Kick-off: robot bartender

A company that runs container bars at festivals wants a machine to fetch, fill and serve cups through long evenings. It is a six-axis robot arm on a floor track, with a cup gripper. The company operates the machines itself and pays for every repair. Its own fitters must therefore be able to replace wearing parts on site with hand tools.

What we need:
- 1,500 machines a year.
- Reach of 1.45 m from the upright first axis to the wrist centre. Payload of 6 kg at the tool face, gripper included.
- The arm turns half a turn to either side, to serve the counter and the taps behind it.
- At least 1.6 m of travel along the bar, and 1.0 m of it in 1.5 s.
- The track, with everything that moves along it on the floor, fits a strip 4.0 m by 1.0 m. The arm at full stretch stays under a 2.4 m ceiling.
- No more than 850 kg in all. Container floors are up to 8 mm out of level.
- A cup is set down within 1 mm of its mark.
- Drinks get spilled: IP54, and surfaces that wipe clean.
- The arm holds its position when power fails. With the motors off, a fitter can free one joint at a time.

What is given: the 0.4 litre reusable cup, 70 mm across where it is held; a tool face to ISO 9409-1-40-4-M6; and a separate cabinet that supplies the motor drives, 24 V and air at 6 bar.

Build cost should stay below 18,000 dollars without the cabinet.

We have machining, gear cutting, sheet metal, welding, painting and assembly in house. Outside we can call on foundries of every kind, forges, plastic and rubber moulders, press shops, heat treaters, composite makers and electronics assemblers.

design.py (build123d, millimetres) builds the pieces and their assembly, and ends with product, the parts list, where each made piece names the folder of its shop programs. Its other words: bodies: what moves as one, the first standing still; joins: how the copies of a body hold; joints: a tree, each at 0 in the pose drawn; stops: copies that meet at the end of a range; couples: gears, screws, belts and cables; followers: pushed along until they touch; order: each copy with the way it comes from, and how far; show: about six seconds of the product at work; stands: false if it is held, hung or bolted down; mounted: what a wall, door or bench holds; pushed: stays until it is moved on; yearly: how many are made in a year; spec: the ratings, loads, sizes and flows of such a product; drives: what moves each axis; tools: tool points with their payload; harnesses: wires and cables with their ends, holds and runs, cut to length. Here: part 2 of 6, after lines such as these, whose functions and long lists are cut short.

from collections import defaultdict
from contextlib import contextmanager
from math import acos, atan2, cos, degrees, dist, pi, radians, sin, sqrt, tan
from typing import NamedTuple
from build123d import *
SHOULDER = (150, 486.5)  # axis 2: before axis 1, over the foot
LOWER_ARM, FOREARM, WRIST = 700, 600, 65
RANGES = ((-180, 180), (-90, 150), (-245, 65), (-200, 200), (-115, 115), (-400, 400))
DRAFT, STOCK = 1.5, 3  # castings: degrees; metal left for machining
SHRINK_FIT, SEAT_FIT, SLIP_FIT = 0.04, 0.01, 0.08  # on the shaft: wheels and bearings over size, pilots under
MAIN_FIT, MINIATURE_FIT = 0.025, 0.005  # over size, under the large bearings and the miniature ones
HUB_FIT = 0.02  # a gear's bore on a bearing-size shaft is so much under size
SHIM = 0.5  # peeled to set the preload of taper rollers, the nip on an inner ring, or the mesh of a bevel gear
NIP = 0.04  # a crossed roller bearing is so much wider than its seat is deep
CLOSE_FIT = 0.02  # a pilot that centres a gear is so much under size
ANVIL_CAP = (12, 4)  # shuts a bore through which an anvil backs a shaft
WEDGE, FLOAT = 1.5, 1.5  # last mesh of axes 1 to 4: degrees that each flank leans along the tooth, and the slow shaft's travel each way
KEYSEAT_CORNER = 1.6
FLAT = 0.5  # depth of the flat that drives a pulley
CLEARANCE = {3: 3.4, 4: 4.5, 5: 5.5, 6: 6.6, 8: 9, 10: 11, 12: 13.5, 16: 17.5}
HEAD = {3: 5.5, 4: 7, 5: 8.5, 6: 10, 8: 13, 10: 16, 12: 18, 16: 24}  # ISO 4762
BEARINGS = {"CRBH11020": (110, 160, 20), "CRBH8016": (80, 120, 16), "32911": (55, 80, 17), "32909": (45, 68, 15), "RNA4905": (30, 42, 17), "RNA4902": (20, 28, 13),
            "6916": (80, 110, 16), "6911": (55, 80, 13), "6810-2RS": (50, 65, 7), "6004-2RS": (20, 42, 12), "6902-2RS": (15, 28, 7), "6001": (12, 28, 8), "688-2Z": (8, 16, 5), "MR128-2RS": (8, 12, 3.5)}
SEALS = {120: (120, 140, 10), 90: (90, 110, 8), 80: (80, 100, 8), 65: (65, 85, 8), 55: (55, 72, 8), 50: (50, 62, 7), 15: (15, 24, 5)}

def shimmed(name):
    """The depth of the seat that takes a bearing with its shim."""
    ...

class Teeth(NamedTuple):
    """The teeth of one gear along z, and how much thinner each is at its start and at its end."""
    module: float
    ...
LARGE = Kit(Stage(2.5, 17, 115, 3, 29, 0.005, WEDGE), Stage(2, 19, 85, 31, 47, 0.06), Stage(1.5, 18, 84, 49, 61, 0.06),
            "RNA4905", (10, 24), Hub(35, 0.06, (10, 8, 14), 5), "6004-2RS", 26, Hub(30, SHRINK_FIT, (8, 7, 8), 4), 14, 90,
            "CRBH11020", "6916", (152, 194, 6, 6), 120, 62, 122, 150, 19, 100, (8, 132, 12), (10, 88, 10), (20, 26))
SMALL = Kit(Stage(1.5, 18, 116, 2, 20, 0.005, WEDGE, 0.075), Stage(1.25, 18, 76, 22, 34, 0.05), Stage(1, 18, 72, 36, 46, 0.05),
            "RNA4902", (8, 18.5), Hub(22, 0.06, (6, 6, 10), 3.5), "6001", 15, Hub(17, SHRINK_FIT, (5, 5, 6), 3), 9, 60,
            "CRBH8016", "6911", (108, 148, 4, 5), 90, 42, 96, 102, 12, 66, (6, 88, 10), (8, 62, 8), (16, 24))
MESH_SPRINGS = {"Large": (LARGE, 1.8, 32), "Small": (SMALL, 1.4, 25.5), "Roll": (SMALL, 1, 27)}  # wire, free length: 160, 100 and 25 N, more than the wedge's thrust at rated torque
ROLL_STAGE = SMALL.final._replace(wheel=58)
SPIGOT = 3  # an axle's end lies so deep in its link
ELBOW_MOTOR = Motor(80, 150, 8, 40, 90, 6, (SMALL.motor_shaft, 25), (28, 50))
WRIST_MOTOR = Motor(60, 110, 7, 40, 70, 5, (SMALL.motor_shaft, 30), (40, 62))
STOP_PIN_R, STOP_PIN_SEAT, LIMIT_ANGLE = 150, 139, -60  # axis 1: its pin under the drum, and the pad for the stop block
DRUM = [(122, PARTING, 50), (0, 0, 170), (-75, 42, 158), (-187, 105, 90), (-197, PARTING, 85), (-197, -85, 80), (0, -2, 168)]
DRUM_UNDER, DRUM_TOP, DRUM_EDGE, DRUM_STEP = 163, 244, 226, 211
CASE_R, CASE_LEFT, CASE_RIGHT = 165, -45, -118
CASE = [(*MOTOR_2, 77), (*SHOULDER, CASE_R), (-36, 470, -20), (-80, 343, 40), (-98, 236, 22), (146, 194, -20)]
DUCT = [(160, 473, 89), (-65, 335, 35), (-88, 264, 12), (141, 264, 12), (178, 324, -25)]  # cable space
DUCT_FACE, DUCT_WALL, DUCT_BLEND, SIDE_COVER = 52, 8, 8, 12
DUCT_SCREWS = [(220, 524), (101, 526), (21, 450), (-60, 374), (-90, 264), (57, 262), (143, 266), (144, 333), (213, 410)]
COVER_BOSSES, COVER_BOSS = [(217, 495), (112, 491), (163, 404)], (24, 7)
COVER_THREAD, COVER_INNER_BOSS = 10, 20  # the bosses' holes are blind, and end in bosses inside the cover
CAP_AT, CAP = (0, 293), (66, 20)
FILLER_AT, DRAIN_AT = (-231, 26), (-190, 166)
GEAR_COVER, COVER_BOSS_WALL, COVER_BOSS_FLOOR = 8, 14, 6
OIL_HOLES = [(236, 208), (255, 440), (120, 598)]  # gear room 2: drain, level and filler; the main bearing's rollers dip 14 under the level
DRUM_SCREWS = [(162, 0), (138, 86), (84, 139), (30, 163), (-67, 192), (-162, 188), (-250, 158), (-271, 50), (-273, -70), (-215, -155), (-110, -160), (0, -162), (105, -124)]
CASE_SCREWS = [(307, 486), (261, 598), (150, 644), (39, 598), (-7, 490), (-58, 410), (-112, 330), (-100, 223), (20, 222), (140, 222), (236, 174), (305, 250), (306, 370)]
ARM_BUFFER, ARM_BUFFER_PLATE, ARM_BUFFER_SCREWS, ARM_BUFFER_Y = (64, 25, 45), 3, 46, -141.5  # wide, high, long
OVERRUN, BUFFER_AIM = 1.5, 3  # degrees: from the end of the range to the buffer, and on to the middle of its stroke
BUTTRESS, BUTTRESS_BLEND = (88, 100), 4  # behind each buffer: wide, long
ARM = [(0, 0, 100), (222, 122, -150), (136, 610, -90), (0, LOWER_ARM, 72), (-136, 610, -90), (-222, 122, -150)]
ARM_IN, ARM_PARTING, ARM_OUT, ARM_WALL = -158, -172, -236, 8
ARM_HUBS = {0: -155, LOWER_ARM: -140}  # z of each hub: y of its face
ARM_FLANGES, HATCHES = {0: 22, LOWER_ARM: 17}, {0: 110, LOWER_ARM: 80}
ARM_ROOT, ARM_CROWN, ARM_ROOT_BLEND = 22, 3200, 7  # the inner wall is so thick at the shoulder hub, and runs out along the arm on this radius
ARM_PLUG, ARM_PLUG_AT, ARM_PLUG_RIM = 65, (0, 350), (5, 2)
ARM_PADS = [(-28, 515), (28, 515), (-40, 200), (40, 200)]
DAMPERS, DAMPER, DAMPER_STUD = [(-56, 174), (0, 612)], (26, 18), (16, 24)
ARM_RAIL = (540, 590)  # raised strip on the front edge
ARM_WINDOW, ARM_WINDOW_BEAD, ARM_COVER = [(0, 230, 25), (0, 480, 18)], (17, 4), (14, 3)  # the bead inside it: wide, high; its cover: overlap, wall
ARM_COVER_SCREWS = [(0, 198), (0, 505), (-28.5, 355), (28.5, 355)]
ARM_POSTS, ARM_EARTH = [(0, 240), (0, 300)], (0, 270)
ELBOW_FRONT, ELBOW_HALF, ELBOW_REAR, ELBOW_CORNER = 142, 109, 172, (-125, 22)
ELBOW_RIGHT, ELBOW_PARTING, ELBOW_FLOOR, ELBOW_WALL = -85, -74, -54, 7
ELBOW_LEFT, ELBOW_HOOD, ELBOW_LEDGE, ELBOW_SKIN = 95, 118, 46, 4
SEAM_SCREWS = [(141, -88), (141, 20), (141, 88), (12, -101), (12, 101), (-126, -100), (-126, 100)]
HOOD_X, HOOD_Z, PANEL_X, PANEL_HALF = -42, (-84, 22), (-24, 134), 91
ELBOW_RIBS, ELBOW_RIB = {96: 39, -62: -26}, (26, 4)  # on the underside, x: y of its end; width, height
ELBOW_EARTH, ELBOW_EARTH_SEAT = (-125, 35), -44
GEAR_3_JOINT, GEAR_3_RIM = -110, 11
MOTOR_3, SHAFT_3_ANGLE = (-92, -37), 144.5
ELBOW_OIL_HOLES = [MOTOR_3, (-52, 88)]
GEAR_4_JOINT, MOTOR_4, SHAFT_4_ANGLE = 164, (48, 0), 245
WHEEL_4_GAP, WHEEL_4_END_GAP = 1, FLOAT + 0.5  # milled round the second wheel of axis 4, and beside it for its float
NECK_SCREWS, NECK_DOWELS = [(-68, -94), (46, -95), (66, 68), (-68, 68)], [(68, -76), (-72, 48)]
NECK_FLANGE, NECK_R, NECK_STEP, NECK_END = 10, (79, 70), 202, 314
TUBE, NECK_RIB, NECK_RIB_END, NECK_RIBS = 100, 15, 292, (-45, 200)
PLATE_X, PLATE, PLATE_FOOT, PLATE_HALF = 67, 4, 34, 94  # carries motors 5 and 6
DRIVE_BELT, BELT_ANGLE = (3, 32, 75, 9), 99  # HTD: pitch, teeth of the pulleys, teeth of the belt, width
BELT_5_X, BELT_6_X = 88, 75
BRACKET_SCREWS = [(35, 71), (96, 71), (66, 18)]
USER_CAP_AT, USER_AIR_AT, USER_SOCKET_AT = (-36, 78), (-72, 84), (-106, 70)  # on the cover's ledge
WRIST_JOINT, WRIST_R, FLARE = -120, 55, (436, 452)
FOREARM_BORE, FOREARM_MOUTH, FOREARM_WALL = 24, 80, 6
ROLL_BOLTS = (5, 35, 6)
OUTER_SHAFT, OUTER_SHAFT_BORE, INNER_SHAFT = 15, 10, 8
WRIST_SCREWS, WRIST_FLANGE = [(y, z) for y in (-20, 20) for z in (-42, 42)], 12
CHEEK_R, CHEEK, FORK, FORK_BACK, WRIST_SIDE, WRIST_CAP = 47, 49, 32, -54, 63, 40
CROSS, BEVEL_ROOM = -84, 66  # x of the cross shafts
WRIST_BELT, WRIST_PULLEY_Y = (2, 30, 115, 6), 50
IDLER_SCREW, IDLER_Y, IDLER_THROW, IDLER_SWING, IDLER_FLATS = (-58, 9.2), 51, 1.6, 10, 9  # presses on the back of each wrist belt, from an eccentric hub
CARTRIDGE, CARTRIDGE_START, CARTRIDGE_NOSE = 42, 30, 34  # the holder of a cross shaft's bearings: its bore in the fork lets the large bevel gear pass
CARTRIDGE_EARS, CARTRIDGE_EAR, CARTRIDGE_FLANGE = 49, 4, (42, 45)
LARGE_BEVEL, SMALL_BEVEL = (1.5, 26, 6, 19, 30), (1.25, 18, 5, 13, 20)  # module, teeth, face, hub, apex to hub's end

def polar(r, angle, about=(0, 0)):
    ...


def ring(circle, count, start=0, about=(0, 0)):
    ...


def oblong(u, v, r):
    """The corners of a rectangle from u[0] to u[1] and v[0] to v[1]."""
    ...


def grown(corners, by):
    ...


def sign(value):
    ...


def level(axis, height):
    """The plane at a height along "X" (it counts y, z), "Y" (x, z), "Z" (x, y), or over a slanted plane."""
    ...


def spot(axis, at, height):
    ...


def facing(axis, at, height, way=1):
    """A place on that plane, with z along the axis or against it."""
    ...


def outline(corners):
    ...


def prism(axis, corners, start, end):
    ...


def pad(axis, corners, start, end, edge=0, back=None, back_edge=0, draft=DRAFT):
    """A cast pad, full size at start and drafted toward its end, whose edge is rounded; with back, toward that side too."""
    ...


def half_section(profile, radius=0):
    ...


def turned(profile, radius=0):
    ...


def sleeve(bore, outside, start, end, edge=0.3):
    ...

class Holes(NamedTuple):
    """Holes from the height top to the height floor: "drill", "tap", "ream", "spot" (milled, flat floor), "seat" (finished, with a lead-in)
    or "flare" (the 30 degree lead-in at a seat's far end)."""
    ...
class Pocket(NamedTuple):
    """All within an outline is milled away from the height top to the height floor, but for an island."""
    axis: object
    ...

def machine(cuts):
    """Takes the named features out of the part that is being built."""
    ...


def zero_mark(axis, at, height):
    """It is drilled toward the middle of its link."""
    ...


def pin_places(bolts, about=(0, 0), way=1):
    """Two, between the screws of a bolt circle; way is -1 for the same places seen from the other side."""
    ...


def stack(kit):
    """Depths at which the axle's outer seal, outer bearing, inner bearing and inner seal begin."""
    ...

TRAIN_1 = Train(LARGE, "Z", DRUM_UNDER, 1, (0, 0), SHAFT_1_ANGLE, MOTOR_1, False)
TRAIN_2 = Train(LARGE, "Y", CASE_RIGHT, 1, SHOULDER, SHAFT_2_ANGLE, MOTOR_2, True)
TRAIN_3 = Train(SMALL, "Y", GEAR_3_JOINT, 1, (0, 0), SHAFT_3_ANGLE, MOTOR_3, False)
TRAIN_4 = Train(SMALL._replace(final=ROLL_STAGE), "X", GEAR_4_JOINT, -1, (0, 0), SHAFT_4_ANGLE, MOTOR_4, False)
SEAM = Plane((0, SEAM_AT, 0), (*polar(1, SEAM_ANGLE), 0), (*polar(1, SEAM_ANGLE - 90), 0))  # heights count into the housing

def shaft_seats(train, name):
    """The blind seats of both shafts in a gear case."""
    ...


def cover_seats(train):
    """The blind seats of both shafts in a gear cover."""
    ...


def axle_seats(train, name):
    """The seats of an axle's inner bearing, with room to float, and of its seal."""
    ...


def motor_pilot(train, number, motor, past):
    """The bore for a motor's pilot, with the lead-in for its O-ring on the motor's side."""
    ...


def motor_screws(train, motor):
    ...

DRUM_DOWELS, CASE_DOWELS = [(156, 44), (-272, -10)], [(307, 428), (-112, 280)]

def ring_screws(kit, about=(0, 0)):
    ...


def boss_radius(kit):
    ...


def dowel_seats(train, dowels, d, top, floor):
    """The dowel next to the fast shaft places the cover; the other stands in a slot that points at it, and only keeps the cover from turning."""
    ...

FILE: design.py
def gear_cover_cuts(train, corners, screws, size, dowels, dowel):
    seal, bearing, _, _ = stack(train.kit)
    clamps = train.kit.clamp_ring[3]
    return {
        "joint face": Pocket(train.axis, [(u, v, r + 45) for u, v, r in corners if r > 0], train.h(STOCK), train.h(0)),
        "bearing seat": train.holes([train.centre], BEARINGS[train.kit.outer_bearing][1], 0, bearing + NIP),
        "seal seat": train.holes([train.centre], SEALS[train.kit.track][1], seal - 1, bearing + 1),
        "ring screws": train.holes(ring_screws(train.kit, train.centre), clamps, 0, -2 * clamps - 2, "tap"),
        **cover_seats(train),
        "screws": train.holes(screws, CLEARANCE[size], 0, -GEAR_COVER - 2, "drill"),
        **dowel_seats(train, dowels, dowel, train.h(0), train.h(-GEAR_COVER - 3)),
        "screw faces": train.holes(screws, HEAD[size] + 6, -GEAR_COVER - 3, -GEAR_COVER, "spot"),
    }


def oil_holes(train, places):
    return {"oil plug faces": train.holes(places, 32, -GEAR_COVER - 3, -GEAR_COVER, "spot"), "oil holes": train.holes(places, 16, -GEAR_COVER, 4, "tap")._replace(fine=1.5)}


def gear_cover_skin(train, corners):
    """A ribbed plate with a boss for each bearing."""
    outside, boss = stack(train.kit)[0] - 1, boss_radius(train.kit)
    with BuildPart() as cover:
        add(pad(train.axis, corners, train.h(STOCK), train.h(-GEAR_COVER - 1.5), 1.5))
        add(train.boss(train.centre, boss, 0, outside, 5))
        for _, at, size, _ in train.shafts():
            _, d, wide = BEARINGS[size]
            add(train.boss(at, d / 2 + 8, 0, -wide - COVER_BOSS_FLOOR, 4))
        for angle in range(15, 360, 60) if train.kit is LARGE else ():
            rib = [(*polar(r, angle, train.centre), 4) for r in (boss - 10, train.kit.final.centres - 34)]
            add(pad(train.axis, rib, train.h(0), train.h(-wide - 4), 2))
        add(train.boss(train.centre, SEALS[train.kit.track][1] / 2 - STOCK, outside - 1, STOCK + 1), mode=Mode.SUBTRACT)
    return cover.part


DRAIN_FACE = DRUM_UNDER - 22
COVER_2_TOP, BUTTRESS_TOP = TRAIN_2.h(-GEAR_COVER - 1.5), ARM_IN + 5


def buffer_seat(way):
    """The face that a buffer of axis 2 lies on: 1 at the forward end of the range, -1 at the rear. Its z points at the stop pin."""
    (x, z), end = DAMPERS[0], RANGES[1][way > 0]
    angle = degrees(atan2(z, x)) - end - way * OVERRUN
    path = angle - way * (90 + BUFFER_AIM)
    at = polar(DAMPER[0] / 2 + ARM_BUFFER[2], path, polar(dist((0, 0), (x, z)), angle, SHOULDER))
    return Plane(spot("Y", at, ARM_BUFFER_Y), spot("Y", polar(1, path + 90), 0), spot("Y", polar(-1, path), 0))


def beside_seat(seat, corners):
    """Corners (across, before the seat, r) as they lie on the gear cover."""
    return [(place.X, place.Z, r) for across, before, r in corners for place in [seat.from_local_coords((across, 0, before))]]


BUFFER_SEATS = {"front": buffer_seat(1), "rear": buffer_seat(-1)}
BUFFER_SCREWS = ring(ARM_BUFFER_SCREWS, 2)
COVER_1_CUTS = {**gear_cover_cuts(TRAIN_1, DRUM, DRUM_SCREWS, 8, DRUM_DOWELS, 8),
                "drain face": Holes("Z", [DRAIN_AT], 32, DRAIN_FACE - STOCK, DRAIN_FACE, "spot"),
                "drain": Holes("Z", [DRAIN_AT], 16, DRAIN_FACE, DRUM_UNDER + 7, "tap", 1.5),
                "stop pin face": Holes("Z", [(-STOP_PIN_R, 0)], 48, STOP_PIN_SEAT - STOCK, STOP_PIN_SEAT, "spot"),
                "stop pin": Holes("Z", [(-STOP_PIN_R, 0)], DAMPER_STUD[0], STOP_PIN_SEAT, DRUM_UNDER + 7, "tap")}
COVER_2_CUTS = {**gear_cover_cuts(TRAIN_2, CASE, CASE_SCREWS, 8, CASE_DOWELS, 8), **oil_holes(TRAIN_2, OIL_HOLES),
                **{f"{end} buffer {name}": cut for end, seat in BUFFER_SEATS.items() for name, cut in {
                    "seat": Pocket("Y", beside_seat(seat, oblong((-BUTTRESS[0] / 2 - 14, BUTTRESS[0] / 2 + 14), (0, 24), 10.5)), ARM_IN + 4, COVER_2_TOP - 1),
                    "screws": Holes(seat, BUFFER_SCREWS, 6, 0, -11, "tap")}.items()},
                "zero mark": zero_mark("X", (CASE_RIGHT - 26, SHOULDER[1]), SHOULDER[0] + boss_radius(LARGE) - 0.6)}


def drum_cover_skin():
    return gear_cover_skin(TRAIN_1, DRUM) + [pad("Z", [(*DRAIN_AT, 14)], DRUM_UNDER, DRAIN_FACE - STOCK), pad("Z", [(-STOP_PIN_R, 0, 22)], DRUM_UNDER, STOP_PIN_SEAT - STOCK)]


def buttress(seat):
    """It backs a buffer of axis 2, and is blended into the cover."""
    half = BUTTRESS[0] / 2 - 10
    corners = beside_seat(seat, [(half, STOCK - 10, 10), (-half, STOCK - 10, 10), (0, -BUTTRESS[1], 12)])
    with BuildPart() as block:
        add(pad("Y", corners, CASE_RIGHT - 1, BUTTRESS_TOP, 2))
        add(prism("Y", grown(corners, BUTTRESS_BLEND + 0.5), CASE_RIGHT - 1, COVER_2_TOP))
        foot = block.faces().filter_by(Axis.Y).sort_by(Axis.Y)[1]
        fillet(foot.inner_wires()[0].edges(), BUTTRESS_BLEND)
    return block.part


def shoulder_cover_skin():
    return gear_cover_skin(TRAIN_2, grown(CASE, -1)) + [buttress(seat) for seat in BUFFER_SEATS.values()]


def make_drum_gear_cover():
    with BuildPart() as cover:
        add(drum_cover_skin())
        machine(COVER_1_CUTS)
    return cover.part


def make_shoulder_gear_cover():
    with BuildPart() as cover:
        add(shoulder_cover_skin())
        machine(COVER_2_CUTS)
    return cover.part


SIDE_FACE = DUCT_FACE + SIDE_COVER
SIDE_COVER_CUTS = {
    "joint face": Pocket("Y", oblong((-150, 300), (200, 610), 40), DUCT_FACE - 2, DUCT_FACE),
    "screw notches": Holes("Y", DUCT_SCREWS, 17, SIDE_FACE + 1, DUCT_FACE + 6, "spot"),
    "screws": Holes("Y", DUCT_SCREWS, CLEARANCE[6], DUCT_FACE + 6, DUCT_FACE - 1),
    "equipment holes": Holes("Y", COVER_BOSSES, 8, SIDE_FACE + COVER_BOSS[1], SIDE_FACE + COVER_BOSS[1] - COVER_THREAD, "tap"),
    "cap seat": Holes("Y", [CAP_AT], CAP[0] + 1, SIDE_FACE + 1, SIDE_FACE - 1, "spot"),
    "cap screw": Holes("Y", [CAP_AT], 6, SIDE_FACE - 1, DUCT_FACE - 2, "tap"),
}


def side_cover_skin():
    with BuildPart() as cover:
        add(pad("Y", DUCT, DUCT_FACE - 2, SIDE_FACE, 7, draft=3))
        hollow = pad("Y", grown(DUCT, -DUCT_WALL), DUCT_FACE - 3, SIDE_FACE - 5, 2, draft=3)
        bosses = [(*at, 14) for at in DUCT_SCREWS + [CAP_AT]] + [(*at, COVER_INNER_BOSS / 2) for at in COVER_BOSSES]
        add(hollow - [pad("Y", [boss], SIDE_FACE, DUCT_FACE - 4, draft=3) for boss in bosses], mode=Mode.SUBTRACT)
        add([pad("Y", [(*at, COVER_BOSS[0] / 2 + 1)], SIDE_FACE - 1, SIDE_FACE + COVER_BOSS[1], 2, draft=8) for at in COVER_BOSSES])
    return cover.part


def make_side_cover():
    with BuildPart() as cover:
        add(side_cover_skin())
        machine(SIDE_COVER_CUTS)
    return cover.part


# ======== Lower arm

HUB_KITS = {0: LARGE, LOWER_ARM: SMALL}
DAMPER_SEAT, ARM_POST_SEAT = ARM_IN + 1, ARM_IN - ARM_WALL - 9
ARM_CUTS = {
    **{f"{hub} {name}": cut for hub, (z, face) in zip(("shoulder", "elbow"), ARM_HUBS.items()) for kit in [HUB_KITS[z]] for name, cut in {
        "hub face": Pocket("Y", [(0, z, 105)], face + STOCK, face),
        "axle pilot": Holes("Y", [(0, z)], BEARINGS[kit.outer_bearing][0] - 2, face, face - SPIGOT, "seat"),
        "cable hole": Holes("Y", [(0, z)], kit.bore + 2, face - SPIGOT, face - ARM_FLANGES[z] - STOCK - 1, "spot"),
        "axle screws": Holes("Y", ring(*kit.link_bolts[1:], 0, (0, z)), CLEARANCE[kit.link_bolts[0]], face - SPIGOT, face - ARM_FLANGES[z] - STOCK - 1),
        "axle pins": Holes("Y", pin_places(kit.link_bolts, (0, z), -1), kit.link_bolts[0], face - SPIGOT, face - ARM_FLANGES[z] - STOCK - 1),
        "cap seat": Holes("Y", [(0, z)], HATCHES[z], ARM_OUT, ARM_OUT + ARM_WALL + 1, "seat"),
        "screw face": Holes("Y", [(0, z)], HATCHES[z] - 1, face - ARM_FLANGES[z] - STOCK, face - ARM_FLANGES[z], "spot"),
    }.items()},
    "plug seat": Holes("Y", [ARM_PLUG_AT], ARM_PLUG, ARM_IN + ARM_PLUG_RIM[1], ARM_IN - ARM_WALL - 5, "seat"),
    "damper seats": Holes("Y", DAMPERS, DAMPER[0] + 6, DAMPER_SEAT + STOCK, DAMPER_SEAT, "spot"),
    "dampers": Holes("Y", DAMPERS, DAMPER_STUD[0], DAMPER_SEAT, DAMPER_SEAT - DAMPER_STUD[1] - 7, "tap"),
    "post faces": Holes("Y", [*ARM_POSTS, ARM_EARTH], 24, ARM_POST_SEAT - STOCK, ARM_POST_SEAT, "spot"),
    "posts": Holes("Y", ARM_POSTS, 6, ARM_POST_SEAT, ARM_POST_SEAT + 10, "tap"),
    "earth screw": Holes("Y", [ARM_EARTH], 6, ARM_POST_SEAT, ARM_POST_SEAT + 10, "tap"),
    "cover seat": Pocket("Y", grown(ARM_WINDOW, ARM_COVER[0] + 0.5), ARM_OUT, ARM_OUT + 1.5),
    "cover screws": Holes("Y", ARM_COVER_SCREWS, 4, ARM_OUT + 1.5, ARM_OUT + ARM_WALL + 3, "tap"),
    "zero mark 2": zero_mark("X", (ARM_PARTING + 3, 0), ARM[0][2]),
    "zero mark 3": zero_mark("Z", (0, ARM_PARTING + 3), LOWER_ARM + ARM[3][2]),
}

def arm_skin():
    with BuildPart() as arm:
        add(pad("Y", ARM, ARM_PARTING, ARM_OUT, 15, back=ARM_IN, back_edge=7, draft=3))
        for z, face in ARM_HUBS.items():
            add(pad("Y", [(0, z, BEARINGS[HUB_KITS[z].outer_bearing][0] / 2 + 14)], ARM_PARTING, face + STOCK))
        add([pad("Y", [(*at, 10)], ARM_IN - 1, ARM_IN + 2, draft=20) for at in ARM_PADS])
        add(pad("Y", [(*ARM_PLUG_AT, ARM_PLUG / 2 + ARM_PLUG_RIM[0])], ARM_IN - 1, ARM_IN + ARM_PLUG_RIM[1], draft=20))
        add([pad("Y", [(*at, DAMPER[0] / 2 + 1)], ARM_PARTING, DAMPER_SEAT + STOCK, back=ARM_PARTING - 6, back_edge=4) for at in DAMPERS])
        add(pad("Y", [(50, ARM_RAIL[0], 8), (48, ARM_RAIL[1], 8)], ARM_PARTING, ARM_PARTING - 22, 4, back=ARM_IN - 3, back_edge=3))
    return arm.part


def over_arm_root():
    """What lies over the thick wall round the shoulder hub, which is blended into the arm's edges."""
    with BuildPart() as room:
        add(prism("Y", grown(ARM, 0.3 - ARM_WALL), ARM_OUT, 0))
        add(prism("X", [(ARM_IN - ARM_ROOT + ARM_CROWN, 0, ARM_CROWN)], -ARM[0][2], ARM[0][2]), mode=Mode.SUBTRACT)
        fillet(room.faces().sort_by(SortBy.AREA)[-1].edges(), ARM_ROOT_BLEND)
    return room.part


def arm_room():
    """The core, with prints through the hubs, the plug and the window."""
    inner, outer = ARM_IN - ARM_WALL, ARM_OUT + ARM_WALL
    with BuildPart() as room:
        add(pad("Y", grown(ARM, -ARM_WALL), ARM_PARTING, outer, 7, back=inner, back_edge=3, draft=3))
        add(over_arm_root(), mode=Mode.INTERSECT)
        bosses = [(at, 10, ARM_POST_SEAT - STOCK) for at in (*ARM_POSTS, ARM_EARTH)] + [(at, DAMPER_STUD[0] + 1, DAMPER_SEAT - DAMPER_STUD[1] - 2) for at in DAMPERS] + [(ARM_PLUG_AT, ARM_PLUG / 2 + 7, inner - 4)]
        add([pad("Y", [(*at, r)], inner + 1, top) for at, r, top in bosses], mode=Mode.SUBTRACT)
        add(pad("Y", grown(ARM_WINDOW, ARM_WINDOW_BEAD[0]), outer - 1, outer + ARM_WINDOW_BEAD[1], 2, draft=55), mode=Mode.SUBTRACT)
        for z, face in ARM_HUBS.items():
            add(pad("Y", [(0, z, HATCHES[z] / 2 - STOCK)], outer + 1, ARM_OUT - 25))
            add(pad("Y", [(0, z, HUB_KITS[z].bore / 2 - 1)], inner - 12, face + 25))
        add(pad("Y", [(0, LOWER_ARM, HATCHES[LOWER_ARM] / 2 + 3)], inner - 1, ARM_HUBS[LOWER_ARM] - ARM_FLANGES[LOWER_ARM] - STOCK))
        add(pad("Y", [(*ARM_PLUG_AT, ARM_PLUG / 2 - STOCK)], inner - 5, ARM_IN + 25))
        add(pad("Y", ARM_WINDOW, outer + ARM_WINDOW_BEAD[1] + 1, ARM_OUT - 25))
    return room.part


def make_lower_arm():
    with BuildPart() as arm:
        add(arm_skin())
        add(arm_room(), mode=Mode.SUBTRACT)
        machine(ARM_CUTS)
    return arm.part


def make_arm_cover():
    overlap, wall = ARM_COVER
    seat = ARM_OUT + 1.5
    with BuildPart() as cover:
        add(pad("Y", grown(ARM_WINDOW, overlap), seat, seat - wall, 1.5, draft=3))
        add(pad("Y", grown(ARM_WINDOW, 2), seat - wall, seat - wall - 5, 4, draft=35))
        add(pad("Y", grown(ARM_WINDOW, 0.5), seat, seat - 5, 2, draft=35), mode=Mode.SUBTRACT)
        add(Holes("Y", ARM_COVER_SCREWS, CLEARANCE[4], seat - wall, seat, "spot").cutters(), mode=Mode.SUBTRACT)
    return cover.part


# ======== Elbow

def wheel_room(at, stage, gap=2.5):
    return *at, stage.module * (stage.wheel + 2) / 2 + gap


ROOM_3 = [wheel_room((0, 0), SMALL.final), wheel_room(TRAIN_3.slow, SMALL.second), wheel_room(TRAIN_3.fast, SMALL.first), (*MOTOR_3, 27)]
CASE_3 = grown(ROOM_3, GEAR_3_RIM)
WHEEL_4_ROOM = [wheel_room(TRAIN_4.slow, SMALL.second, WHEEL_4_GAP)]
ROOM_4 = [*grown(WHEEL_4_ROOM, -2), wheel_room(TRAIN_4.fast, SMALL.first), (*MOTOR_4, 22), (30, 52, 20), (-32, 50, 22)]


def on_rim_3(*places):
    return [polar(ROOM_3[k][2] + GEAR_3_RIM / 2, angle, ROOM_3[k][:2]) for k, angle in places]


COVER_3_SCREWS = on_rim_3((0, -110), (0, -70), (0, -28), (0, 28), (0, 70), (1, 90), (1, 155), (2, 205))
COVER_3_DOWELS = on_rim_3((0, -49), (1, 122))
MOTOR_3_SEAT, MOTOR_4_SEAT = TRAIN_3.h(SMALL.motor_seat), TRAIN_4.h(SMALL.motor_seat)
FOOT_SCREWS = [(PLATE_X - 15, z) for z in (-22, 0, 22)]
CEILING = SMALL.first.end + 2
DRIVE_SEAL = [CEILING + BEARINGS["6902-2RS"][2] + more for more in (0, SEALS[OUTER_SHAFT][2] + 0.5)]  # depths of its seat, behind the drive shaft's bearing
WALL_4 = SMALL.motor_seat + 2  # depth of the back of gear room 4's wall, as cast
ELBOW_CUTS = {
    "gear cover face": Pocket("Y", grown(CASE_3, 45), GEAR_3_JOINT - STOCK, GEAR_3_JOINT),
    **axle_seats(TRAIN_3, "axis 3"), **shaft_seats(TRAIN_3, "axis 3"),
    **motor_pilot(TRAIN_3, 3, ELBOW_MOTOR, 4),
    "gear cover screws": TRAIN_3.holes(COVER_3_SCREWS, 5, 0, 14, "tap"),
    "gear cover dowels": TRAIN_3.holes(COVER_3_DOWELS, 5, 0, 9, "ream"),
    "neck face": Pocket("X", oblong((-130, 135), (-155, 155), 30), ELBOW_FRONT + 7, ELBOW_FRONT),
    "second wheel room": Pocket("X", WHEEL_4_ROOM, ELBOW_FRONT, TRAIN_4.h(SMALL.second.end) - WHEEL_4_END_GAP),
    **shaft_seats(TRAIN_4, "axis 4"),
    **motor_pilot(TRAIN_4, 4, WRIST_MOTOR, 3),
    "drive shaft seat": TRAIN_4.holes([(0, 0)], BEARINGS["6902-2RS"][1], CEILING, DRIVE_SEAL[0]),
    "drive shaft seal seat": TRAIN_4.holes([(0, 0)], SEALS[OUTER_SHAFT][1], DRIVE_SEAL[0], WALL_4 + 1),
    "drive shaft seal lead-in": TRAIN_4.holes([(0, 0)], SEALS[OUTER_SHAFT][1], DRIVE_SEAL[1], WALL_4 + 0.3, "flare"),
    "anvil bore": TRAIN_4.holes([TRAIN_4.fast], ANVIL_CAP[0], WALL_4 - ANVIL_CAP[1] - 1, WALL_4 + 1, "ream"),
    "neck screws": Holes("X", NECK_SCREWS, 8, ELBOW_FRONT, ELBOW_FRONT - 18, "tap"),
    "neck dowels": Holes("X", NECK_DOWELS, 5, ELBOW_FRONT, ELBOW_FRONT - 9, "ream"),
    "motor 3 face": Pocket("Y", oblong((MOTOR_3[0] - 44, MOTOR_3[0] + 44), (MOTOR_3[1] - 44, MOTOR_3[1] + 44), 11), MOTOR_3_SEAT + STOCK, MOTOR_3_SEAT),
    "motor 3 screws": TRAIN_3.holes(motor_screws(TRAIN_3, ELBOW_MOTOR), 6, SMALL.motor_seat, CEILING - 3, "tap"),
    "motor plate face": Pocket("Y", oblong((PLATE_X - PLATE_FOOT, PLATE_X + 6), (-42, 42), 11), MOTOR_3_SEAT + STOCK, MOTOR_3_SEAT),
    "motor 4 face": Pocket("Y", oblong((MOTOR_4_SEAT - 24, MOTOR_4_SEAT), (-42, 42), 11), 82, MOTOR_4[0] - 32),
    "motor plate screws": Holes("Y", FOOT_SCREWS, 5, MOTOR_3_SEAT, MOTOR_3_SEAT - 21, "tap"),
    "earth face": Holes("Y", [ELBOW_EARTH], 24, ELBOW_EARTH_SEAT + STOCK, ELBOW_EARTH_SEAT, "spot"),
    "earth screw": Holes("Y", [ELBOW_EARTH], 6, ELBOW_EARTH_SEAT, ELBOW_EARTH_SEAT - 10, "tap"),
    "motor 4 screws": TRAIN_4.holes(motor_screws(TRAIN_4, WRIST_MOTOR), 5, SMALL.motor_seat, CEILING - 2, "tap"),
    "cover joint": Pocket(SEAM, oblong((-220, 185), (-135, 135), 11), -6, 0, oblong((105, 131), (-34, 34), 2)),
    "cover screws": Holes(SEAM, SEAM_SCREWS, 5, 0, 12, "tap"),
}


def elbow_outline(inset=0, front=ELBOW_FRONT + 6):
    x, r = ELBOW_CORNER
    return [*oblong((0, front - inset), (inset - ELBOW_HALF, ELBOW_HALF - inset), 14 - inset)[:2], (x, ELBOW_HALF - r, r - inset), (0, 0, ELBOW_REAR - inset), (x, r - ELBOW_HALF, r - inset)]


def past_seam(height, way):
    """All that lies beyond a plane parallel to the elbow cover's joint: into the housing (1) or out of it (-1)."""
    return prism(SEAM, oblong((-400, 400), (-300, 300), 10), height, height + way * 300)


def elbow_skin():
    with BuildPart() as housing:
        add(pad("Y", elbow_outline(), ELBOW_PARTING, ELBOW_HOOD, back=ELBOW_RIGHT, back_edge=8))
        add(past_seam(-2, 1), mode=Mode.INTERSECT)
        add(pad("Y", grown(CASE_3, 0.5), ELBOW_PARTING, GEAR_3_JOINT - STOCK, back=ELBOW_FLOOR - 1, back_edge=4, draft=1))
        add(motor_4_lug())
        wide, high = ELBOW_RIB
        for x, end in ELBOW_RIBS.items():
            add(pad("Y", oblong((x - wide / 2, x + wide / 2), (-ELBOW_HALF - high, 16 - ELBOW_HALF), 8), ELBOW_PARTING, end, 4, back=ELBOW_PARTING - 5, back_edge=4))
    return housing.part


def motor_4_lug():
    return prism("X", oblong((0, MOTOR_4[0] + 31), (-31, 31), 4), MOTOR_4_SEAT - 2, ELBOW_FRONT - 12)


def motor_room():
    """The core under the elbow cover."""
    with BuildPart() as room:
        add(pad("Y", elbow_outline(ELBOW_WALL, ELBOW_FRONT), ELBOW_FLOOR + 6, ELBOW_HOOD, back=ELBOW_FLOOR, back_edge=4))
        solid = [prism("X", oblong((-90, 100), (-110, 80), 4), MOTOR_4_SEAT - 2, ELBOW_FRONT + 10) & past_seam(-2, 1), motor_4_lug(),
                 pad("Y", [(0, 0, 47)], ELBOW_FLOOR - 1, MOTOR_3_SEAT - 0.5), pad("Y", [(*TRAIN_3.fast, 19)], ELBOW_FLOOR - 1, MOTOR_3_SEAT + 1),
                 pad("Y", oblong((MOTOR_3[0] - 41, MOTOR_3[0] + 40), (MOTOR_3[1] - 41, MOTOR_3[1] + 41), 9), ELBOW_FLOOR - 1, MOTOR_3_SEAT + 2),
                 pad("Y", oblong((PLATE_X - 28, PLATE_X), (-36, 36), 8), ELBOW_FLOOR - 1, MOTOR_3_SEAT + 2), pad("Y", [(*ELBOW_EARTH, 9)], ELBOW_FLOOR - 1, ELBOW_EARTH_SEAT + STOCK)]
        solid += [prism(SEAM, [(u, v, 8), (u + 8, v, 8), (u, v + 8, 8)] if u > 100 else [(u, v, 6), (u, v + 4 * sign(v), 8)], -2, 19) for u, v in SEAM_SCREWS]
        for part in solid:
            add(part, mode=Mode.SUBTRACT)
        add(prism("Y", [(0, 0, 27)], TRAIN_3.h(stack(SMALL)[2]), MOTOR_3_SEAT))
    return room.part


def slow_boss(train):
    """It is cut back for the first wheel."""
    start, end = train.h(SMALL.second.end - 2), train.h(CEILING)
    return train.boss(train.slow, BEARINGS[SMALL.slow_bearing][1] / 2 + 9, SMALL.motor_seat, SMALL.second.end) - prism(train.axis, grown([wheel_room(train.fast, SMALL.first)], -1), start, end)


def gear_room_3():
    with BuildPart() as room:
        add(pad("Y", grown(ROOM_3, 0.5), GEAR_3_JOINT - STOCK, TRAIN_3.h(CEILING), back=GEAR_3_JOINT - 28, draft=0.6))
        add(TRAIN_3.boss((0, 0), 48, SMALL.motor_seat, stack(SMALL)[2]), mode=Mode.SUBTRACT)
        add(slow_boss(TRAIN_3), mode=Mode.SUBTRACT)
        add(pad("Y", oblong((PLATE_X - 28, PLATE_X - 6), (-31, 31), 8), MOTOR_3_SEAT, MOTOR_3_SEAT - 18), mode=Mode.SUBTRACT)
    return room.part


def gear_room_4():
    """Its print lies against the front of the housing and reaches the mould's joint."""
    with BuildPart() as room:
        add(pad("Y", oblong((ELBOW_FRONT - 4, ELBOW_FRONT + 40), (-104, 84), 6), ELBOW_PARTING, 80, back=ELBOW_PARTING - 6) - elbow_skin())
        add(prism("X", ROOM_4, TRAIN_4.h(CEILING), ELBOW_FRONT + 20))
        add(slow_boss(TRAIN_4), mode=Mode.SUBTRACT)
    return room.part


def make_elbow_housing():
    with BuildPart() as housing:
        add(elbow_skin())
        for room in (motor_room(), gear_room_3(), gear_room_4()):
            add(room, mode=Mode.SUBTRACT)
        machine(ELBOW_CUTS)
    return housing.part


COVER_3_CUTS = {**gear_cover_cuts(TRAIN_3, CASE_3, COVER_3_SCREWS, 5, COVER_3_DOWELS, 5), **oil_holes(TRAIN_3, ELBOW_OIL_HOLES),
                "zero mark": zero_mark("Z", (0, GEAR_3_JOINT - 20), boss_radius(SMALL) - 0.5)}
ELBOW_STOP = (LOWER_ARM - DAMPERS[1][1], ARM_IN + 8, 0)  # tip of the lug that meets the lower arm's damper


def elbow_gear_cover_skin():
    stop = [(ELBOW_STOP[0], side * 11, 9) for side in (-1, 1)]
    return gear_cover_skin(TRAIN_3, CASE_3) + pad("Y", stop, GEAR_3_JOINT, ELBOW_STOP[1], 3)


def make_elbow_gear_cover():
    with BuildPart() as cover:
        add(elbow_gear_cover_skin())
        machine(COVER_3_CUTS)
    return cover.part


SEAM_FLANGE = 6
HOOD_CUTS = {
    "joint": Pocket(SEAM, oblong((-250, 220), (-160, 160), 40), 2, 0),
    "screws": Holes(SEAM, SEAM_SCREWS, CLEARANCE[5], 0, -SEAM_FLANGE - 1),
    "socket holes": Holes(SEAM, [USER_CAP_AT, USER_SOCKET_AT], 16, -ELBOW_LEDGE, 12 - ELBOW_LEDGE, "tap", 1.5),
    "air union hole": Holes(SEAM, [USER_AIR_AT], 12, -ELBOW_LEDGE, 12 - ELBOW_LEDGE, "tap", 1),
    "equipment holes": Holes("Y", BRACKET_SCREWS, 6, ELBOW_LEFT, ELBOW_LEFT - 13, "tap"),
}


def elbow_hood(inset):
    """The cover's faceted shape, so far inside its skin: a band along the joint, the flat panel, and the hood over motor 3."""
    def block(*rows):
        with BuildPart() as facets:
            loft([level("Y", y - inset) * outline(oblong((x[0] + inset, x[1] - inset), (z[0] + inset, z[1] - inset), 14 - inset)) for y, x, z in rows], ruled=True)
            fillet(facets.faces().sort_by(Axis.Y)[-1].edges(), 6 - inset)
        return facets.part

    (back, front), (low, high), wide = PANEL_X, HOOD_Z, ELBOW_HALF
    with BuildPart() as hood:
        add(past_seam(inset - ELBOW_LEDGE, 1) & prism("Y", oblong((-300, 60), (-200, 200), 10), -100, ELBOW_LEFT - 22 - inset))
        add(block((0, (back - 12, 200), (-wide - 4, wide + 4)), (ELBOW_LEFT - 26, (back - 6, front + 28), (-wide, wide)), (ELBOW_LEFT, PANEL_X, (-PANEL_HALF, PANEL_HALF))))
        add(block((-40, (-220, 60), (low - 8, high + 14)), (ELBOW_LEFT - 6, (-220, -6), (low - 4, high + 3)), (ELBOW_HOOD, (-220, HOOD_X), HOOD_Z)))
        add(pad("Y", elbow_outline(inset, 170), ELBOW_PARTING, ELBOW_HOOD + 10), mode=Mode.INTERSECT)
        add(pad("Y", [(10, 0, ELBOW_REAR + 28 - inset)], -70, ELBOW_HOOD + 10, draft=9), mode=Mode.INTERSECT)
        add(pad(SEAM, oblong((-300, 155.5 - inset), (inset - 112, 112 - inset), 24 - inset), 3, -200, draft=2), mode=Mode.INTERSECT)
    return hood.part


def elbow_cover_skin():
    recesses = lambda r, start: [pad(SEAM, [(u, v, r), (u + 20, v, r) if u > 100 else (u, v + 20 * sign(v), r)], start, -80, draft=-2) for u, v in SEAM_SCREWS]
    with BuildPart() as cover:
        add(elbow_hood(0) & past_seam(2, -1))
        bosses = [pad(SEAM, [(u, v, 9.5), (u + 20, v, 9.5) if u > 100 else (u, v + 20 * sign(v), 9.5)], 3, -80, draft=-2) for u, v in SEAM_SCREWS]
        bosses += [pad("Y", [(*at, 12)], ELBOW_LEFT - 2, ELBOW_LEFT - 11, draft=30) for at in BRACKET_SCREWS]
        bosses += [pad(SEAM, [(*at, 13)], 1 - ELBOW_LEDGE, 8 - ELBOW_LEDGE, draft=5) for at in (USER_CAP_AT, USER_AIR_AT, USER_SOCKET_AT)]
        add(elbow_hood(ELBOW_SKIN) - bosses, mode=Mode.SUBTRACT)
        add(recesses(6, -SEAM_FLANGE), mode=Mode.SUBTRACT)
    return cover.part


def make_elbow_cover():
    with BuildPart() as cover:
        add(elbow_cover_skin())
        machine(HOOD_CUTS)
    return cover.part


FRONT_BEARING = NECK_END - 2 - SEALS[65][2] - BEARINGS["32911"][2]
NECK_RECESS = [wheel_room((0, 0), ROLL_STAGE), (*TRAIN_4.slow, 17), (*TRAIN_4.fast, 17.5)]
NECK_CUTS = {
    "joint face": Pocket("X", oblong((-130, 130), (-150, 130), 40), ELBOW_FRONT - STOCK, ELBOW_FRONT),
    "second wheel room": Pocket("X", WHEEL_4_ROOM, ELBOW_FRONT, ELBOW_FRONT + WHEEL_4_END_GAP),
    "gear recess": Pocket("X", NECK_RECESS, ELBOW_FRONT, GEAR_4_JOINT),
    "rear bearing seat": TRAIN_4.holes([(0, 0)], BEARINGS["32909"][1], 0, -shimmed("32909")),
    **cover_seats(TRAIN_4),
    "screws": Holes("X", NECK_SCREWS, CLEARANCE[8], ELBOW_FRONT, ELBOW_FRONT + NECK_FLANGE + 3),
    **dowel_seats(TRAIN_4, NECK_DOWELS, 5, ELBOW_FRONT, ELBOW_FRONT + NECK_FLANGE + 3),
    "end face": Pocket("X", [(0, 0, 90)], NECK_END + STOCK, NECK_END),
    "seal seat": Holes("X", [(0, 0)], SEALS[65][1], NECK_END, NECK_END - 1 - SEALS[65][2], "seat"),
    "front bearing seat": Holes("X", [(0, 0)], BEARINGS["32911"][1], NECK_END - 1 - SEALS[65][2], FRONT_BEARING, "seat"),
    "zero mark": zero_mark("Y", (NECK_END - 6, 0), -TUBE / 2),
}


def neck_skin():
    start = ELBOW_FRONT - STOCK
    with BuildPart() as neck:
        add(facing("X", (0, 0), 0) * turned([(0, start), (2 * NECK_R[0], start), (2 * NECK_R[0] - 3, 178), (2 * NECK_R[1], NECK_STEP), (TUBE + 5, NECK_STEP + 3), (TUBE - 1, NECK_END + 12), (0, NECK_END + 12)], 4))
        split(bisect_by=level("X", NECK_END + STOCK), keep=Keep.BOTTOM)
        add([pad("X", [(*polar(TUBE / 2 - 2, angle), NECK_RIB)], NECK_STEP - 10, NECK_RIB_END, 4, draft=1) for angle in NECK_RIBS])
        add(pad("X", oblong((-81, 81), (-107, 82), 12), start, ELBOW_FRONT + NECK_FLANGE, 2))
    return neck.part


def neck_room():
    with BuildPart() as room:
        add(pad("X", grown(NECK_RECESS, -2), ELBOW_FRONT - STOCK, GEAR_4_JOINT - 2, back=ELBOW_FRONT - 28))
        add(facing("X", (0, 0), 0) * turned([(0, 150), (60, 150), (60, 184), (118, 184), (112, 190), (86, 194), (82, FRONT_BEARING - 10), (72, FRONT_BEARING - 5),
                                             (72, NECK_END + STOCK), (70, NECK_END + 28), (0, NECK_END + 28)]))
    return room.part


def make_neck():  # a casting of its own, so that gear room 4 can be bored from the front
    with BuildPart() as neck:
        add(neck_skin())
        add(neck_room(), mode=Mode.SUBTRACT)
        machine(NECK_CUTS)
    return neck.part


# ======== Gear trains of axes 1 to 4. Along z, each piece lies at its depth in the train.

def involute(angle):
    return tan(angle) - angle


def tooth_gap(module, teeth, thin):
    """The room between two 20 degree involute teeth, on +x."""
    pitch = module * teeth / 2
    base, root, tip = pitch * cos(radians(20)), pitch - 1.25 * module, pitch + 1.05 * module
    foot = max(base, root)
    half = lambda r: degrees((pi * module / 2 + thin) / (2 * pitch) - involute(radians(20)) + involute(acos(base / r)))
    with BuildSketch() as gap:
        with BuildLine():
            for side in (-1, 1):
                ThreePointArc(*(polar(r, side * half(r)) for r in (foot, (2 * foot + tip) / 3 + 0.1 * module, tip)))
                Line(polar(tip, side * half(tip)), (tip + module, 0))
                if foot > root:
                    Line(polar(root, side * half(foot)), polar(foot, side * half(foot)))
            ThreePointArc(*(polar(root, side * half(foot)) for side in (-1, 0, 1)))
        make_face()
    return gap.face()


def cut_teeth(teeth):
    """Hobs the blank that is being built; a tooth stands on +x."""
    first, last = (Pos(0, 0, z) * tooth_gap(teeth.module, teeth.count, thin) for z, thin in ((teeth.start, teeth.thin_start), (teeth.end, teeth.thin_end)))
    if teeth.thin_start == teeth.thin_end:
        gap = Solid.extrude(first, (0, 0, teeth.end - teeth.start))
    else:
        gap = Solid.make_loft([first.outer_wire(), last.outer_wire()], ruled=True)
    with PolarLocations(0, teeth.count, 180 / teeth.count):
        add(gap, mode=Mode.SUBTRACT, clean=False)


def tip_diameter(module, teeth):
    return module * (teeth + 2)


def wheel_bolts(kit):
    size, circle, count = kit.wheel_bolts
    return {"screws": Holes("Z", ring(circle, count), CLEARANCE[size], kit.final.end, kit.web - 1), "pins": Holes("Z", pin_places(kit.wheel_bolts), size, kit.final.end, kit.web - 1)}


def final_wheel_profile(kit):
    stage, tip = kit.final, tip_diameter(kit.final.module, kit.final.wheel)
    dish = round(tip - 14 * stage.module)
    return [(kit.pilot, kit.web, 0.8), (dish - 8, kit.web), (dish, stage.start), (tip, stage.start, 0.5), (tip, stage.end, 0.5), (kit.pilot, stage.end, 0.5)]


def final_wheel(kit):
    with BuildPart() as wheel:
        revolve(half_section(final_wheel_profile(kit)), Axis.Z)
        cut_teeth(kit.final.wheel_teeth())
        machine(wheel_bolts(kit))
    return wheel.part


def wheel_profile(kit, stage):
    return sleeve(kit.hub(stage).seat, tip_diameter(stage.module, stage.wheel), stage.start, stage.end, 0.5)


def keyway(hub):
    """Its width, and its reach from the axis."""
    return hub.key[0], hub.seat / 2 - hub.sunk + hub.key[1] + 0.3


def wheel(kit, stage):
    wide, reach = keyway(kit.hub(stage))
    with BuildPart() as gear:
        revolve(half_section(wheel_profile(kit, stage)), Axis.Z)
        cut_teeth(stage.wheel_teeth())
        with Locations((0, 0, stage.start)):
            Box(reach, wide, stage.end - stage.start, align=(Align.MIN, Align.CENTER, Align.MIN), mode=Mode.SUBTRACT)
    return gear.part


def pinion_shaft_profile(kit, drives, carries):
    """Journal, the pinion of one stage, the seat for the wheel of the next, journal; the fast shaft has a collar beside each bearing."""
    (journal, wide), covered, hub = kit.journal(carries), kit.cover_journal(carries), kit.hub(carries)
    tip, seat, end = tip_diameter(drives.module, drives.pinion), hub.seat + hub.over, carries.end + 2
    if carries == kit.first:
        before, after = [(covered, 0), (kit.collar, 0), (kit.collar, drives.start - 1)], [(kit.collar, carries.end), (kit.collar, end), (journal, end)]
    else:
        before, after = [(covered, drives.start - 1)], [(journal, carries.end)]
    return [(0, -wide), (covered, -wide, 0.6), *before, (tip, drives.start - 1, 0.5), (tip, carries.start, 0.5),
            (seat, carries.start), (seat, carries.end, 0.5), *after, (journal, end + wide, 0.6), (0, end + wide)]


def key_start(stage):
    return stage.start + 0.2 + KEYSEAT_CORNER


def keyseat(kit, stage):
    seat, _, (wide, _, long), sunk = kit.hub(stage)
    ends = key_start(stage) - KEYSEAT_CORNER, key_start(stage) + long + KEYSEAT_CORNER
    return {"keyseat": Pocket("X", oblong((-wide / 2, wide / 2), ends, KEYSEAT_CORNER), seat / 2 + 1, seat / 2 - sunk)}


def plunger_bore(kit):
    """In the slow shaft's inner end."""
    (ball, spring), end = kit.plunger, kit.second.end + 2 + BEARINGS[kit.slow_bearing][2]
    return Holes("Z", [(0, 0)], ball + 0.2, end, end + FLOAT - ball - spring)


def pinion_shaft(kit, drives, carries):
    with BuildPart() as shaft:
        revolve(half_section(pinion_shaft_profile(kit, drives, carries)), Axis.Z)
        cut_teeth(drives.pinion_teeth(carries.start))
        machine(keyseat(kit, carries))
        if drives.wedge:
            machine({"plunger bore": plunger_bore(kit)})
    return shaft.part


def mesh_spring_diameter(kit):
    return kit.plunger[0] - 0.2


def mesh_spring_length(size):
    """As fitted: the ball sits in its end coil."""
    kit, wire, _ = MESH_SPRINGS[size]
    ball, room = kit.plunger
    return round(room + ball / 2 - sqrt((ball / 2) ** 2 - (mesh_spring_diameter(kit) / 2 - wire) ** 2), 2)


def mesh_spring(size):
    kit, wire, _ = MESH_SPRINGS[size]
    with BuildPart() as spring:
        with BuildSketch():
            Circle(mesh_spring_diameter(kit) / 2)
            Circle(mesh_spring_diameter(kit) / 2 - wire, mode=Mode.SUBTRACT)
        extrude(amount=mesh_spring_length(size))
    return spring.part


def motor_pinion_profile(kit):
    return sleeve(kit.motor_shaft - HUB_FIT, tip_diameter(kit.first.module, kit.first.pinion), kit.first.start - 1, kit.first.end + 1, 0.4)


def motor_pinion_teeth(kit):
    return kit.first.pinion_teeth(kit.first.end + 1)


def motor_pinion(kit):
    with BuildPart() as pinion:
        revolve(half_section(motor_pinion_profile(kit)), Axis.Z)
        cut_teeth(motor_pinion_teeth(kit))
    return pinion.part


TUBE_CATCH = 2  # depth of the square step that the cable tube's barb catches on


def axle_end(kit):
    return stack(kit)[0] - (3 if kit is LARGE else 2) - SPIGOT


def axle_profile(kit):
    outer, inner = (BEARINGS[name][0] for name in (kit.outer_bearing, kit.inner_bearing))
    _, _, bearing, seal = stack(kit)
    start, end = axle_end(kit), seal + 10
    return [(kit.bore, start + TUBE_CATCH), (kit.bore + 3, start + TUBE_CATCH), (kit.bore + 3, start), (outer - 2 - SLIP_FIT, start, 0.6), (outer - 2 - SLIP_FIT, start + SPIGOT + SHIM + 0.1),
            (outer + SEAT_FIT, start + SPIGOT + 2), (outer + SEAT_FIT, 0), (kit.shoulder, 0), (kit.shoulder, kit.final.start + 1), (kit.flange, kit.final.start + 1, 0.5), (kit.flange, kit.web, 0.5),
            (kit.pilot - CLOSE_FIT, kit.web), (kit.pilot - CLOSE_FIT, kit.final.end + 1, 0.6), (inner + 7, kit.final.end + 1), (inner + 7, bearing), (inner + MAIN_FIT, bearing),
            (inner + MAIN_FIT, end, 1), (kit.bore, end, 2)]


def axle_cuts(kit):
    (size, *on_link), (small, *on_wheel), start = kit.link_bolts, kit.wheel_bolts, axle_end(kit)
    return {"link screws": Holes("Z", ring(*on_link), size, start, start + 2 * size + 2, "tap"),
            "link pins": Holes("Z", pin_places(kit.link_bolts), size, start, start + kit.pins[1] / 2 + 1),
            "wheel screws": Holes("Z", ring(*on_wheel), small, kit.web, -3, "tap"),
            "wheel pins": Holes("Z", pin_places(kit.wheel_bolts), small, kit.web, -1)}


def seal_sleeve_profile(kit):
    """Between the link's shim and the crossed roller bearing's inner ring; the seal goes on over the long chamfer."""
    bore, start, end = BEARINGS[kit.outer_bearing][0] - HUB_FIT, axle_end(kit) + SPIGOT + SHIM, stack(kit)[1]
    return [(bore, start, 0.3), (kit.track, start, 1), (kit.track, end, 0.3), (bore, end, 0.6)]


def clamp_ring_cuts(kit):
    bore, _, thick, size = kit.clamp_ring
    return {"bore": through([(0, 0)], bore, thick), "screws": through(ring_screws(kit), CLEARANCE[size], thick)}


def clamp_ring(kit):
    return plate([(0, 0, kit.clamp_ring[1] / 2)], kit.clamp_ring[2], clamp_ring_cuts(kit))


def axle(kit):
    with BuildPart() as hollow:
        revolve(half_section(axle_profile(kit)), Axis.Z)
        machine(axle_cuts(kit))
    return hollow.part


def make_large_axle():
    return axle(LARGE)


def make_large_mesh_spring():
    return mesh_spring("Large")


def make_large_seal_sleeve():
    return turned(seal_sleeve_profile(LARGE))


def make_large_clamp_ring():
    return clamp_ring(LARGE)


def make_large_final_wheel():
    return final_wheel(LARGE)


def make_large_second_wheel():
    return wheel(LARGE, LARGE.second)


def make_large_first_wheel():
    return wheel(LARGE, LARGE.first)


def make_large_slow_shaft():
    return pinion_shaft(LARGE, LARGE.final, LARGE.second)


def make_large_fast_shaft():
    return pinion_shaft(LARGE, LARGE.second, LARGE.first)


def make_large_motor_pinion():
    return motor_pinion(LARGE)


def make_small_axle():
    return axle(SMALL)


def make_small_mesh_spring():
    return mesh_spring("Small")


def make_roll_mesh_spring():
    return mesh_spring("Roll")


def make_small_seal_sleeve():
    return turned(seal_sleeve_profile(SMALL))


def make_small_clamp_ring():
    return clamp_ring(SMALL)


def make_small_final_wheel():
    return final_wheel(SMALL)


def make_small_second_wheel():
    return wheel(SMALL, SMALL.second)


def make_small_first_wheel():
    return wheel(SMALL, SMALL.first)


def make_small_slow_shaft():
    return pinion_shaft(SMALL, SMALL.final, SMALL.second)


def make_small_fast_shaft():
    return pinion_shaft(SMALL, SMALL.second, SMALL.first)


def make_small_motor_pinion():
    return motor_pinion(SMALL)


# ======== Forearm and drive shafts. Along z, each piece lies at its distance from axis 3.

FOREARM_START, FOREARM_END = GEAR_4_JOINT - 4, FOREARM + WRIST_JOINT
APEX = FOREARM + CROSS  # of the bevel gears at the ends of the drive shafts
ROLL_FACE, ROLL_SEAT = GEAR_4_JOINT - ROLL_STAGE.end, BEARINGS["32909"][0] + MAIN_FIT + CLOSE_FIT
ROLL_TEETH = Teeth(ROLL_STAGE.module, ROLL_STAGE.wheel, ROLL_FACE, GEAR_4_JOINT - ROLL_STAGE.start, ROLL_STAGE.thinning(ROLL_STAGE.end), ROLL_STAGE.thinning(ROLL_STAGE.start))

FOREARM_CUTS = {"wheel screws": Holes("Z", ring(*ROLL_BOLTS[1:]), 5, FOREARM_START, FOREARM_START + 12, "tap"),
                "wrist screws": Holes("Z", WRIST_SCREWS, 6, FOREARM_END, FOREARM_END - 15, "tap"),
                "wrist dowel": Holes("Z", [(0, 47)], 5, FOREARM_END, FOREARM_END - 9, "ream"),
                "zero mark": zero_mark("X", (0, NECK_END + 7), -TUBE / 2)}
ROLL_WHEEL_CUTS = {"counterbores": Holes("Z", ring(*ROLL_BOLTS[1:]), 9.5, ROLL_FACE, ROLL_FACE + 6, "spot"),
                   "screws": Holes("Z", ring(*ROLL_BOLTS[1:]), CLEARANCE[5], ROLL_FACE + 6, FOREARM_START + 1)}


def forearm_stem():
    """From the rear end: the rear bearing's seat, the front one's, and the seal's track."""
    rear, front, track = BEARINGS["32909"][0] + MAIN_FIT, BEARINGS["32911"][0] + MAIN_FIT, SEALS[65][0]
    seated, shoulder = GEAR_4_JOINT + BEARINGS["32909"][2] + 3, FRONT_BEARING + BEARINGS["32911"][2]
    return [(rear, FOREARM_START, 0.8), (rear, seated), (front - 2, FRONT_BEARING - 5), (front, FRONT_BEARING - 2), (front, shoulder), (track, shoulder, 0.8), (track, NECK_END + 1)]


def forearm_hollow():
    """The cored inside, from its mouth back."""
    inside = TUBE - 2 * FOREARM_WALL
    return [(FOREARM_MOUTH - 6, FOREARM_END - 22), (inside, FLARE[0]), (inside, NECK_END + 20), (inside - 14, NECK_END + 13), (FOREARM_BORE, NECK_END + 13)]


def forearm_mouth():
    return [(FOREARM_MOUTH, FOREARM_END, 0.5), (FOREARM_MOUTH, FOREARM_END - 6), (FOREARM_MOUTH - 6, FOREARM_END - 6)]


def forearm_profile():
    return [(FOREARM_BORE, FOREARM_START), *forearm_stem(), (TUBE, NECK_END + 1), (TUBE, FLARE[0]), (2 * WRIST_R, FLARE[1]), (2 * WRIST_R, FOREARM_END), *forearm_mouth(), *forearm_hollow()]


def make_forearm():
    with BuildPart() as tube:
        revolve(half_section(forearm_profile()), Axis.Z)
        machine(FOREARM_CUTS)
    return tube.part


def roll_wheel_profile():
    tip, seat, back = tip_diameter(ROLL_STAGE.module, ROLL_STAGE.wheel), ROLL_SEAT, GEAR_4_JOINT - ROLL_STAGE.start
    return [(20, ROLL_FACE, 0.5), (tip, ROLL_FACE, 0.5), (tip, back, 0.5), (53, back), (53, GEAR_4_JOINT), (seat, GEAR_4_JOINT, 0.5), (seat, FOREARM_START), (20, FOREARM_START)]


def make_roll_wheel():
    with BuildPart() as gear:
        revolve(half_section(roll_wheel_profile()), Axis.Z)
        cut_teeth(ROLL_TEETH)
        machine(ROLL_WHEEL_CUTS)
    return gear.part


def bearing_plate_profile():
    """Centres the wrist on the forearm and carries the outer shaft."""
    seat, wide = BEARINGS["6902-2RS"][1] - HUB_FIT, BEARINGS["6902-2RS"][2]
    front = APEX - LARGE_BEVEL[4]
    return [(23, FOREARM_END - 6), (FOREARM_MOUTH - SLIP_FIT, FOREARM_END - 6, 0.6), (FOREARM_MOUTH - SLIP_FIT, FOREARM_END), (BEVEL_ROOM - SLIP_FIT, FOREARM_END),
            (BEVEL_ROOM - SLIP_FIT, front, 0.6), (seat, front, 0.5), (seat, front - wide), (23, front - wide)]


def pulley_width(belt):
    return belt[3] + (2 if belt is DRIVE_BELT else 1)


def flat(d, shoulder, tip):
    """The flat of a shaft's end, on +x."""
    return {"flat": Pocket("X", oblong((-20, 20), sorted((shoulder, tip + 12 * sign(tip - shoulder))), 4.2), d / 2 + 1, d / 2 - FLAT)}


OUTER_SHAFT_CUTS, INNER_SHAFT_CUTS = (flat(d, x + pulley_width(DRIVE_BELT), x) for d, x in ((OUTER_SHAFT, BELT_5_X), (INNER_SHAFT, BELT_6_X)))
BEVEL_SQUEEZE = 0.03  # the front bearing's seat is so much wider: the bevel gear's press closes it by 0.02, and the bearing is then bonded in


def outer_shaft_profile():
    start, end, (_, seat, wide) = BELT_5_X, APEX - SMALL_BEVEL[4] - 0.5, BEARINGS["MR128-2RS"]
    return [(seat, start, 0.3), (OUTER_SHAFT + SEAT_FIT, start, 0.4), (OUTER_SHAFT + SEAT_FIT, end, 0.4), (seat + BEVEL_SQUEEZE, end, 0.3), (seat + BEVEL_SQUEEZE, end - wide),
            (OUTER_SHAFT_BORE, end - wide), (OUTER_SHAFT_BORE, start + wide), (seat, start + wide)]


def inner_shaft_profile():
    end = APEX - bevel_front(SMALL_BEVEL)
    return [(0, BELT_6_X), (INNER_SHAFT + MINIATURE_FIT, BELT_6_X, 0.4), (INNER_SHAFT + MINIATURE_FIT, end, 0.4), (0, end)]


def machined_shaft(profile, cuts):
    with BuildPart() as shaft:
        revolve(half_section(profile), Axis.Z)
        machine(cuts)
    return shaft.part


def make_bearing_plate():
    return turned(bearing_plate_profile())


def make_outer_drive_shaft():
    return machined_shaft(outer_shaft_profile(), OUTER_SHAFT_CUTS)


def make_inner_drive_shaft():
    return machined_shaft(inner_shaft_profile(), INNER_SHAFT_CUTS)


# ======== Wrist. Turned pieces lie along z at their distance from the wrist's centre plane, or from their gear's apex.

CROSS_SEAT = CHEEK - 2 * BEARINGS["6902-2RS"][2]
UNIT_SEAT, PULLEY_END, IDLER_END = CHEEK - 10, WRIST_PULLEY_Y + pulley_width(WRIST_BELT), IDLER_Y + BEARINGS["688-2Z"][2]
IDLER_AT, NOSE_END = polar(IDLER_THROW, IDLER_SWING, IDLER_SCREW), WRIST_PULLEY_Y - 0.1
TRUNNION_BEARING, EAR_SEAT = CHEEK - BEARINGS["6810-2RS"][2], CARTRIDGE_FLANGE[0] - SHIM
TRUNNION_SEAL = TRUNNION_BEARING - 1


def lozenge(x=0):
    """The outline of a bearing holder's flange."""
    middle = x, 0, CARTRIDGE / 2 + 0.3
    return [middle, (x, CARTRIDGE_EARS / 2, CARTRIDGE_EAR), middle, (x, -CARTRIDGE_EARS / 2, CARTRIDGE_EAR)]
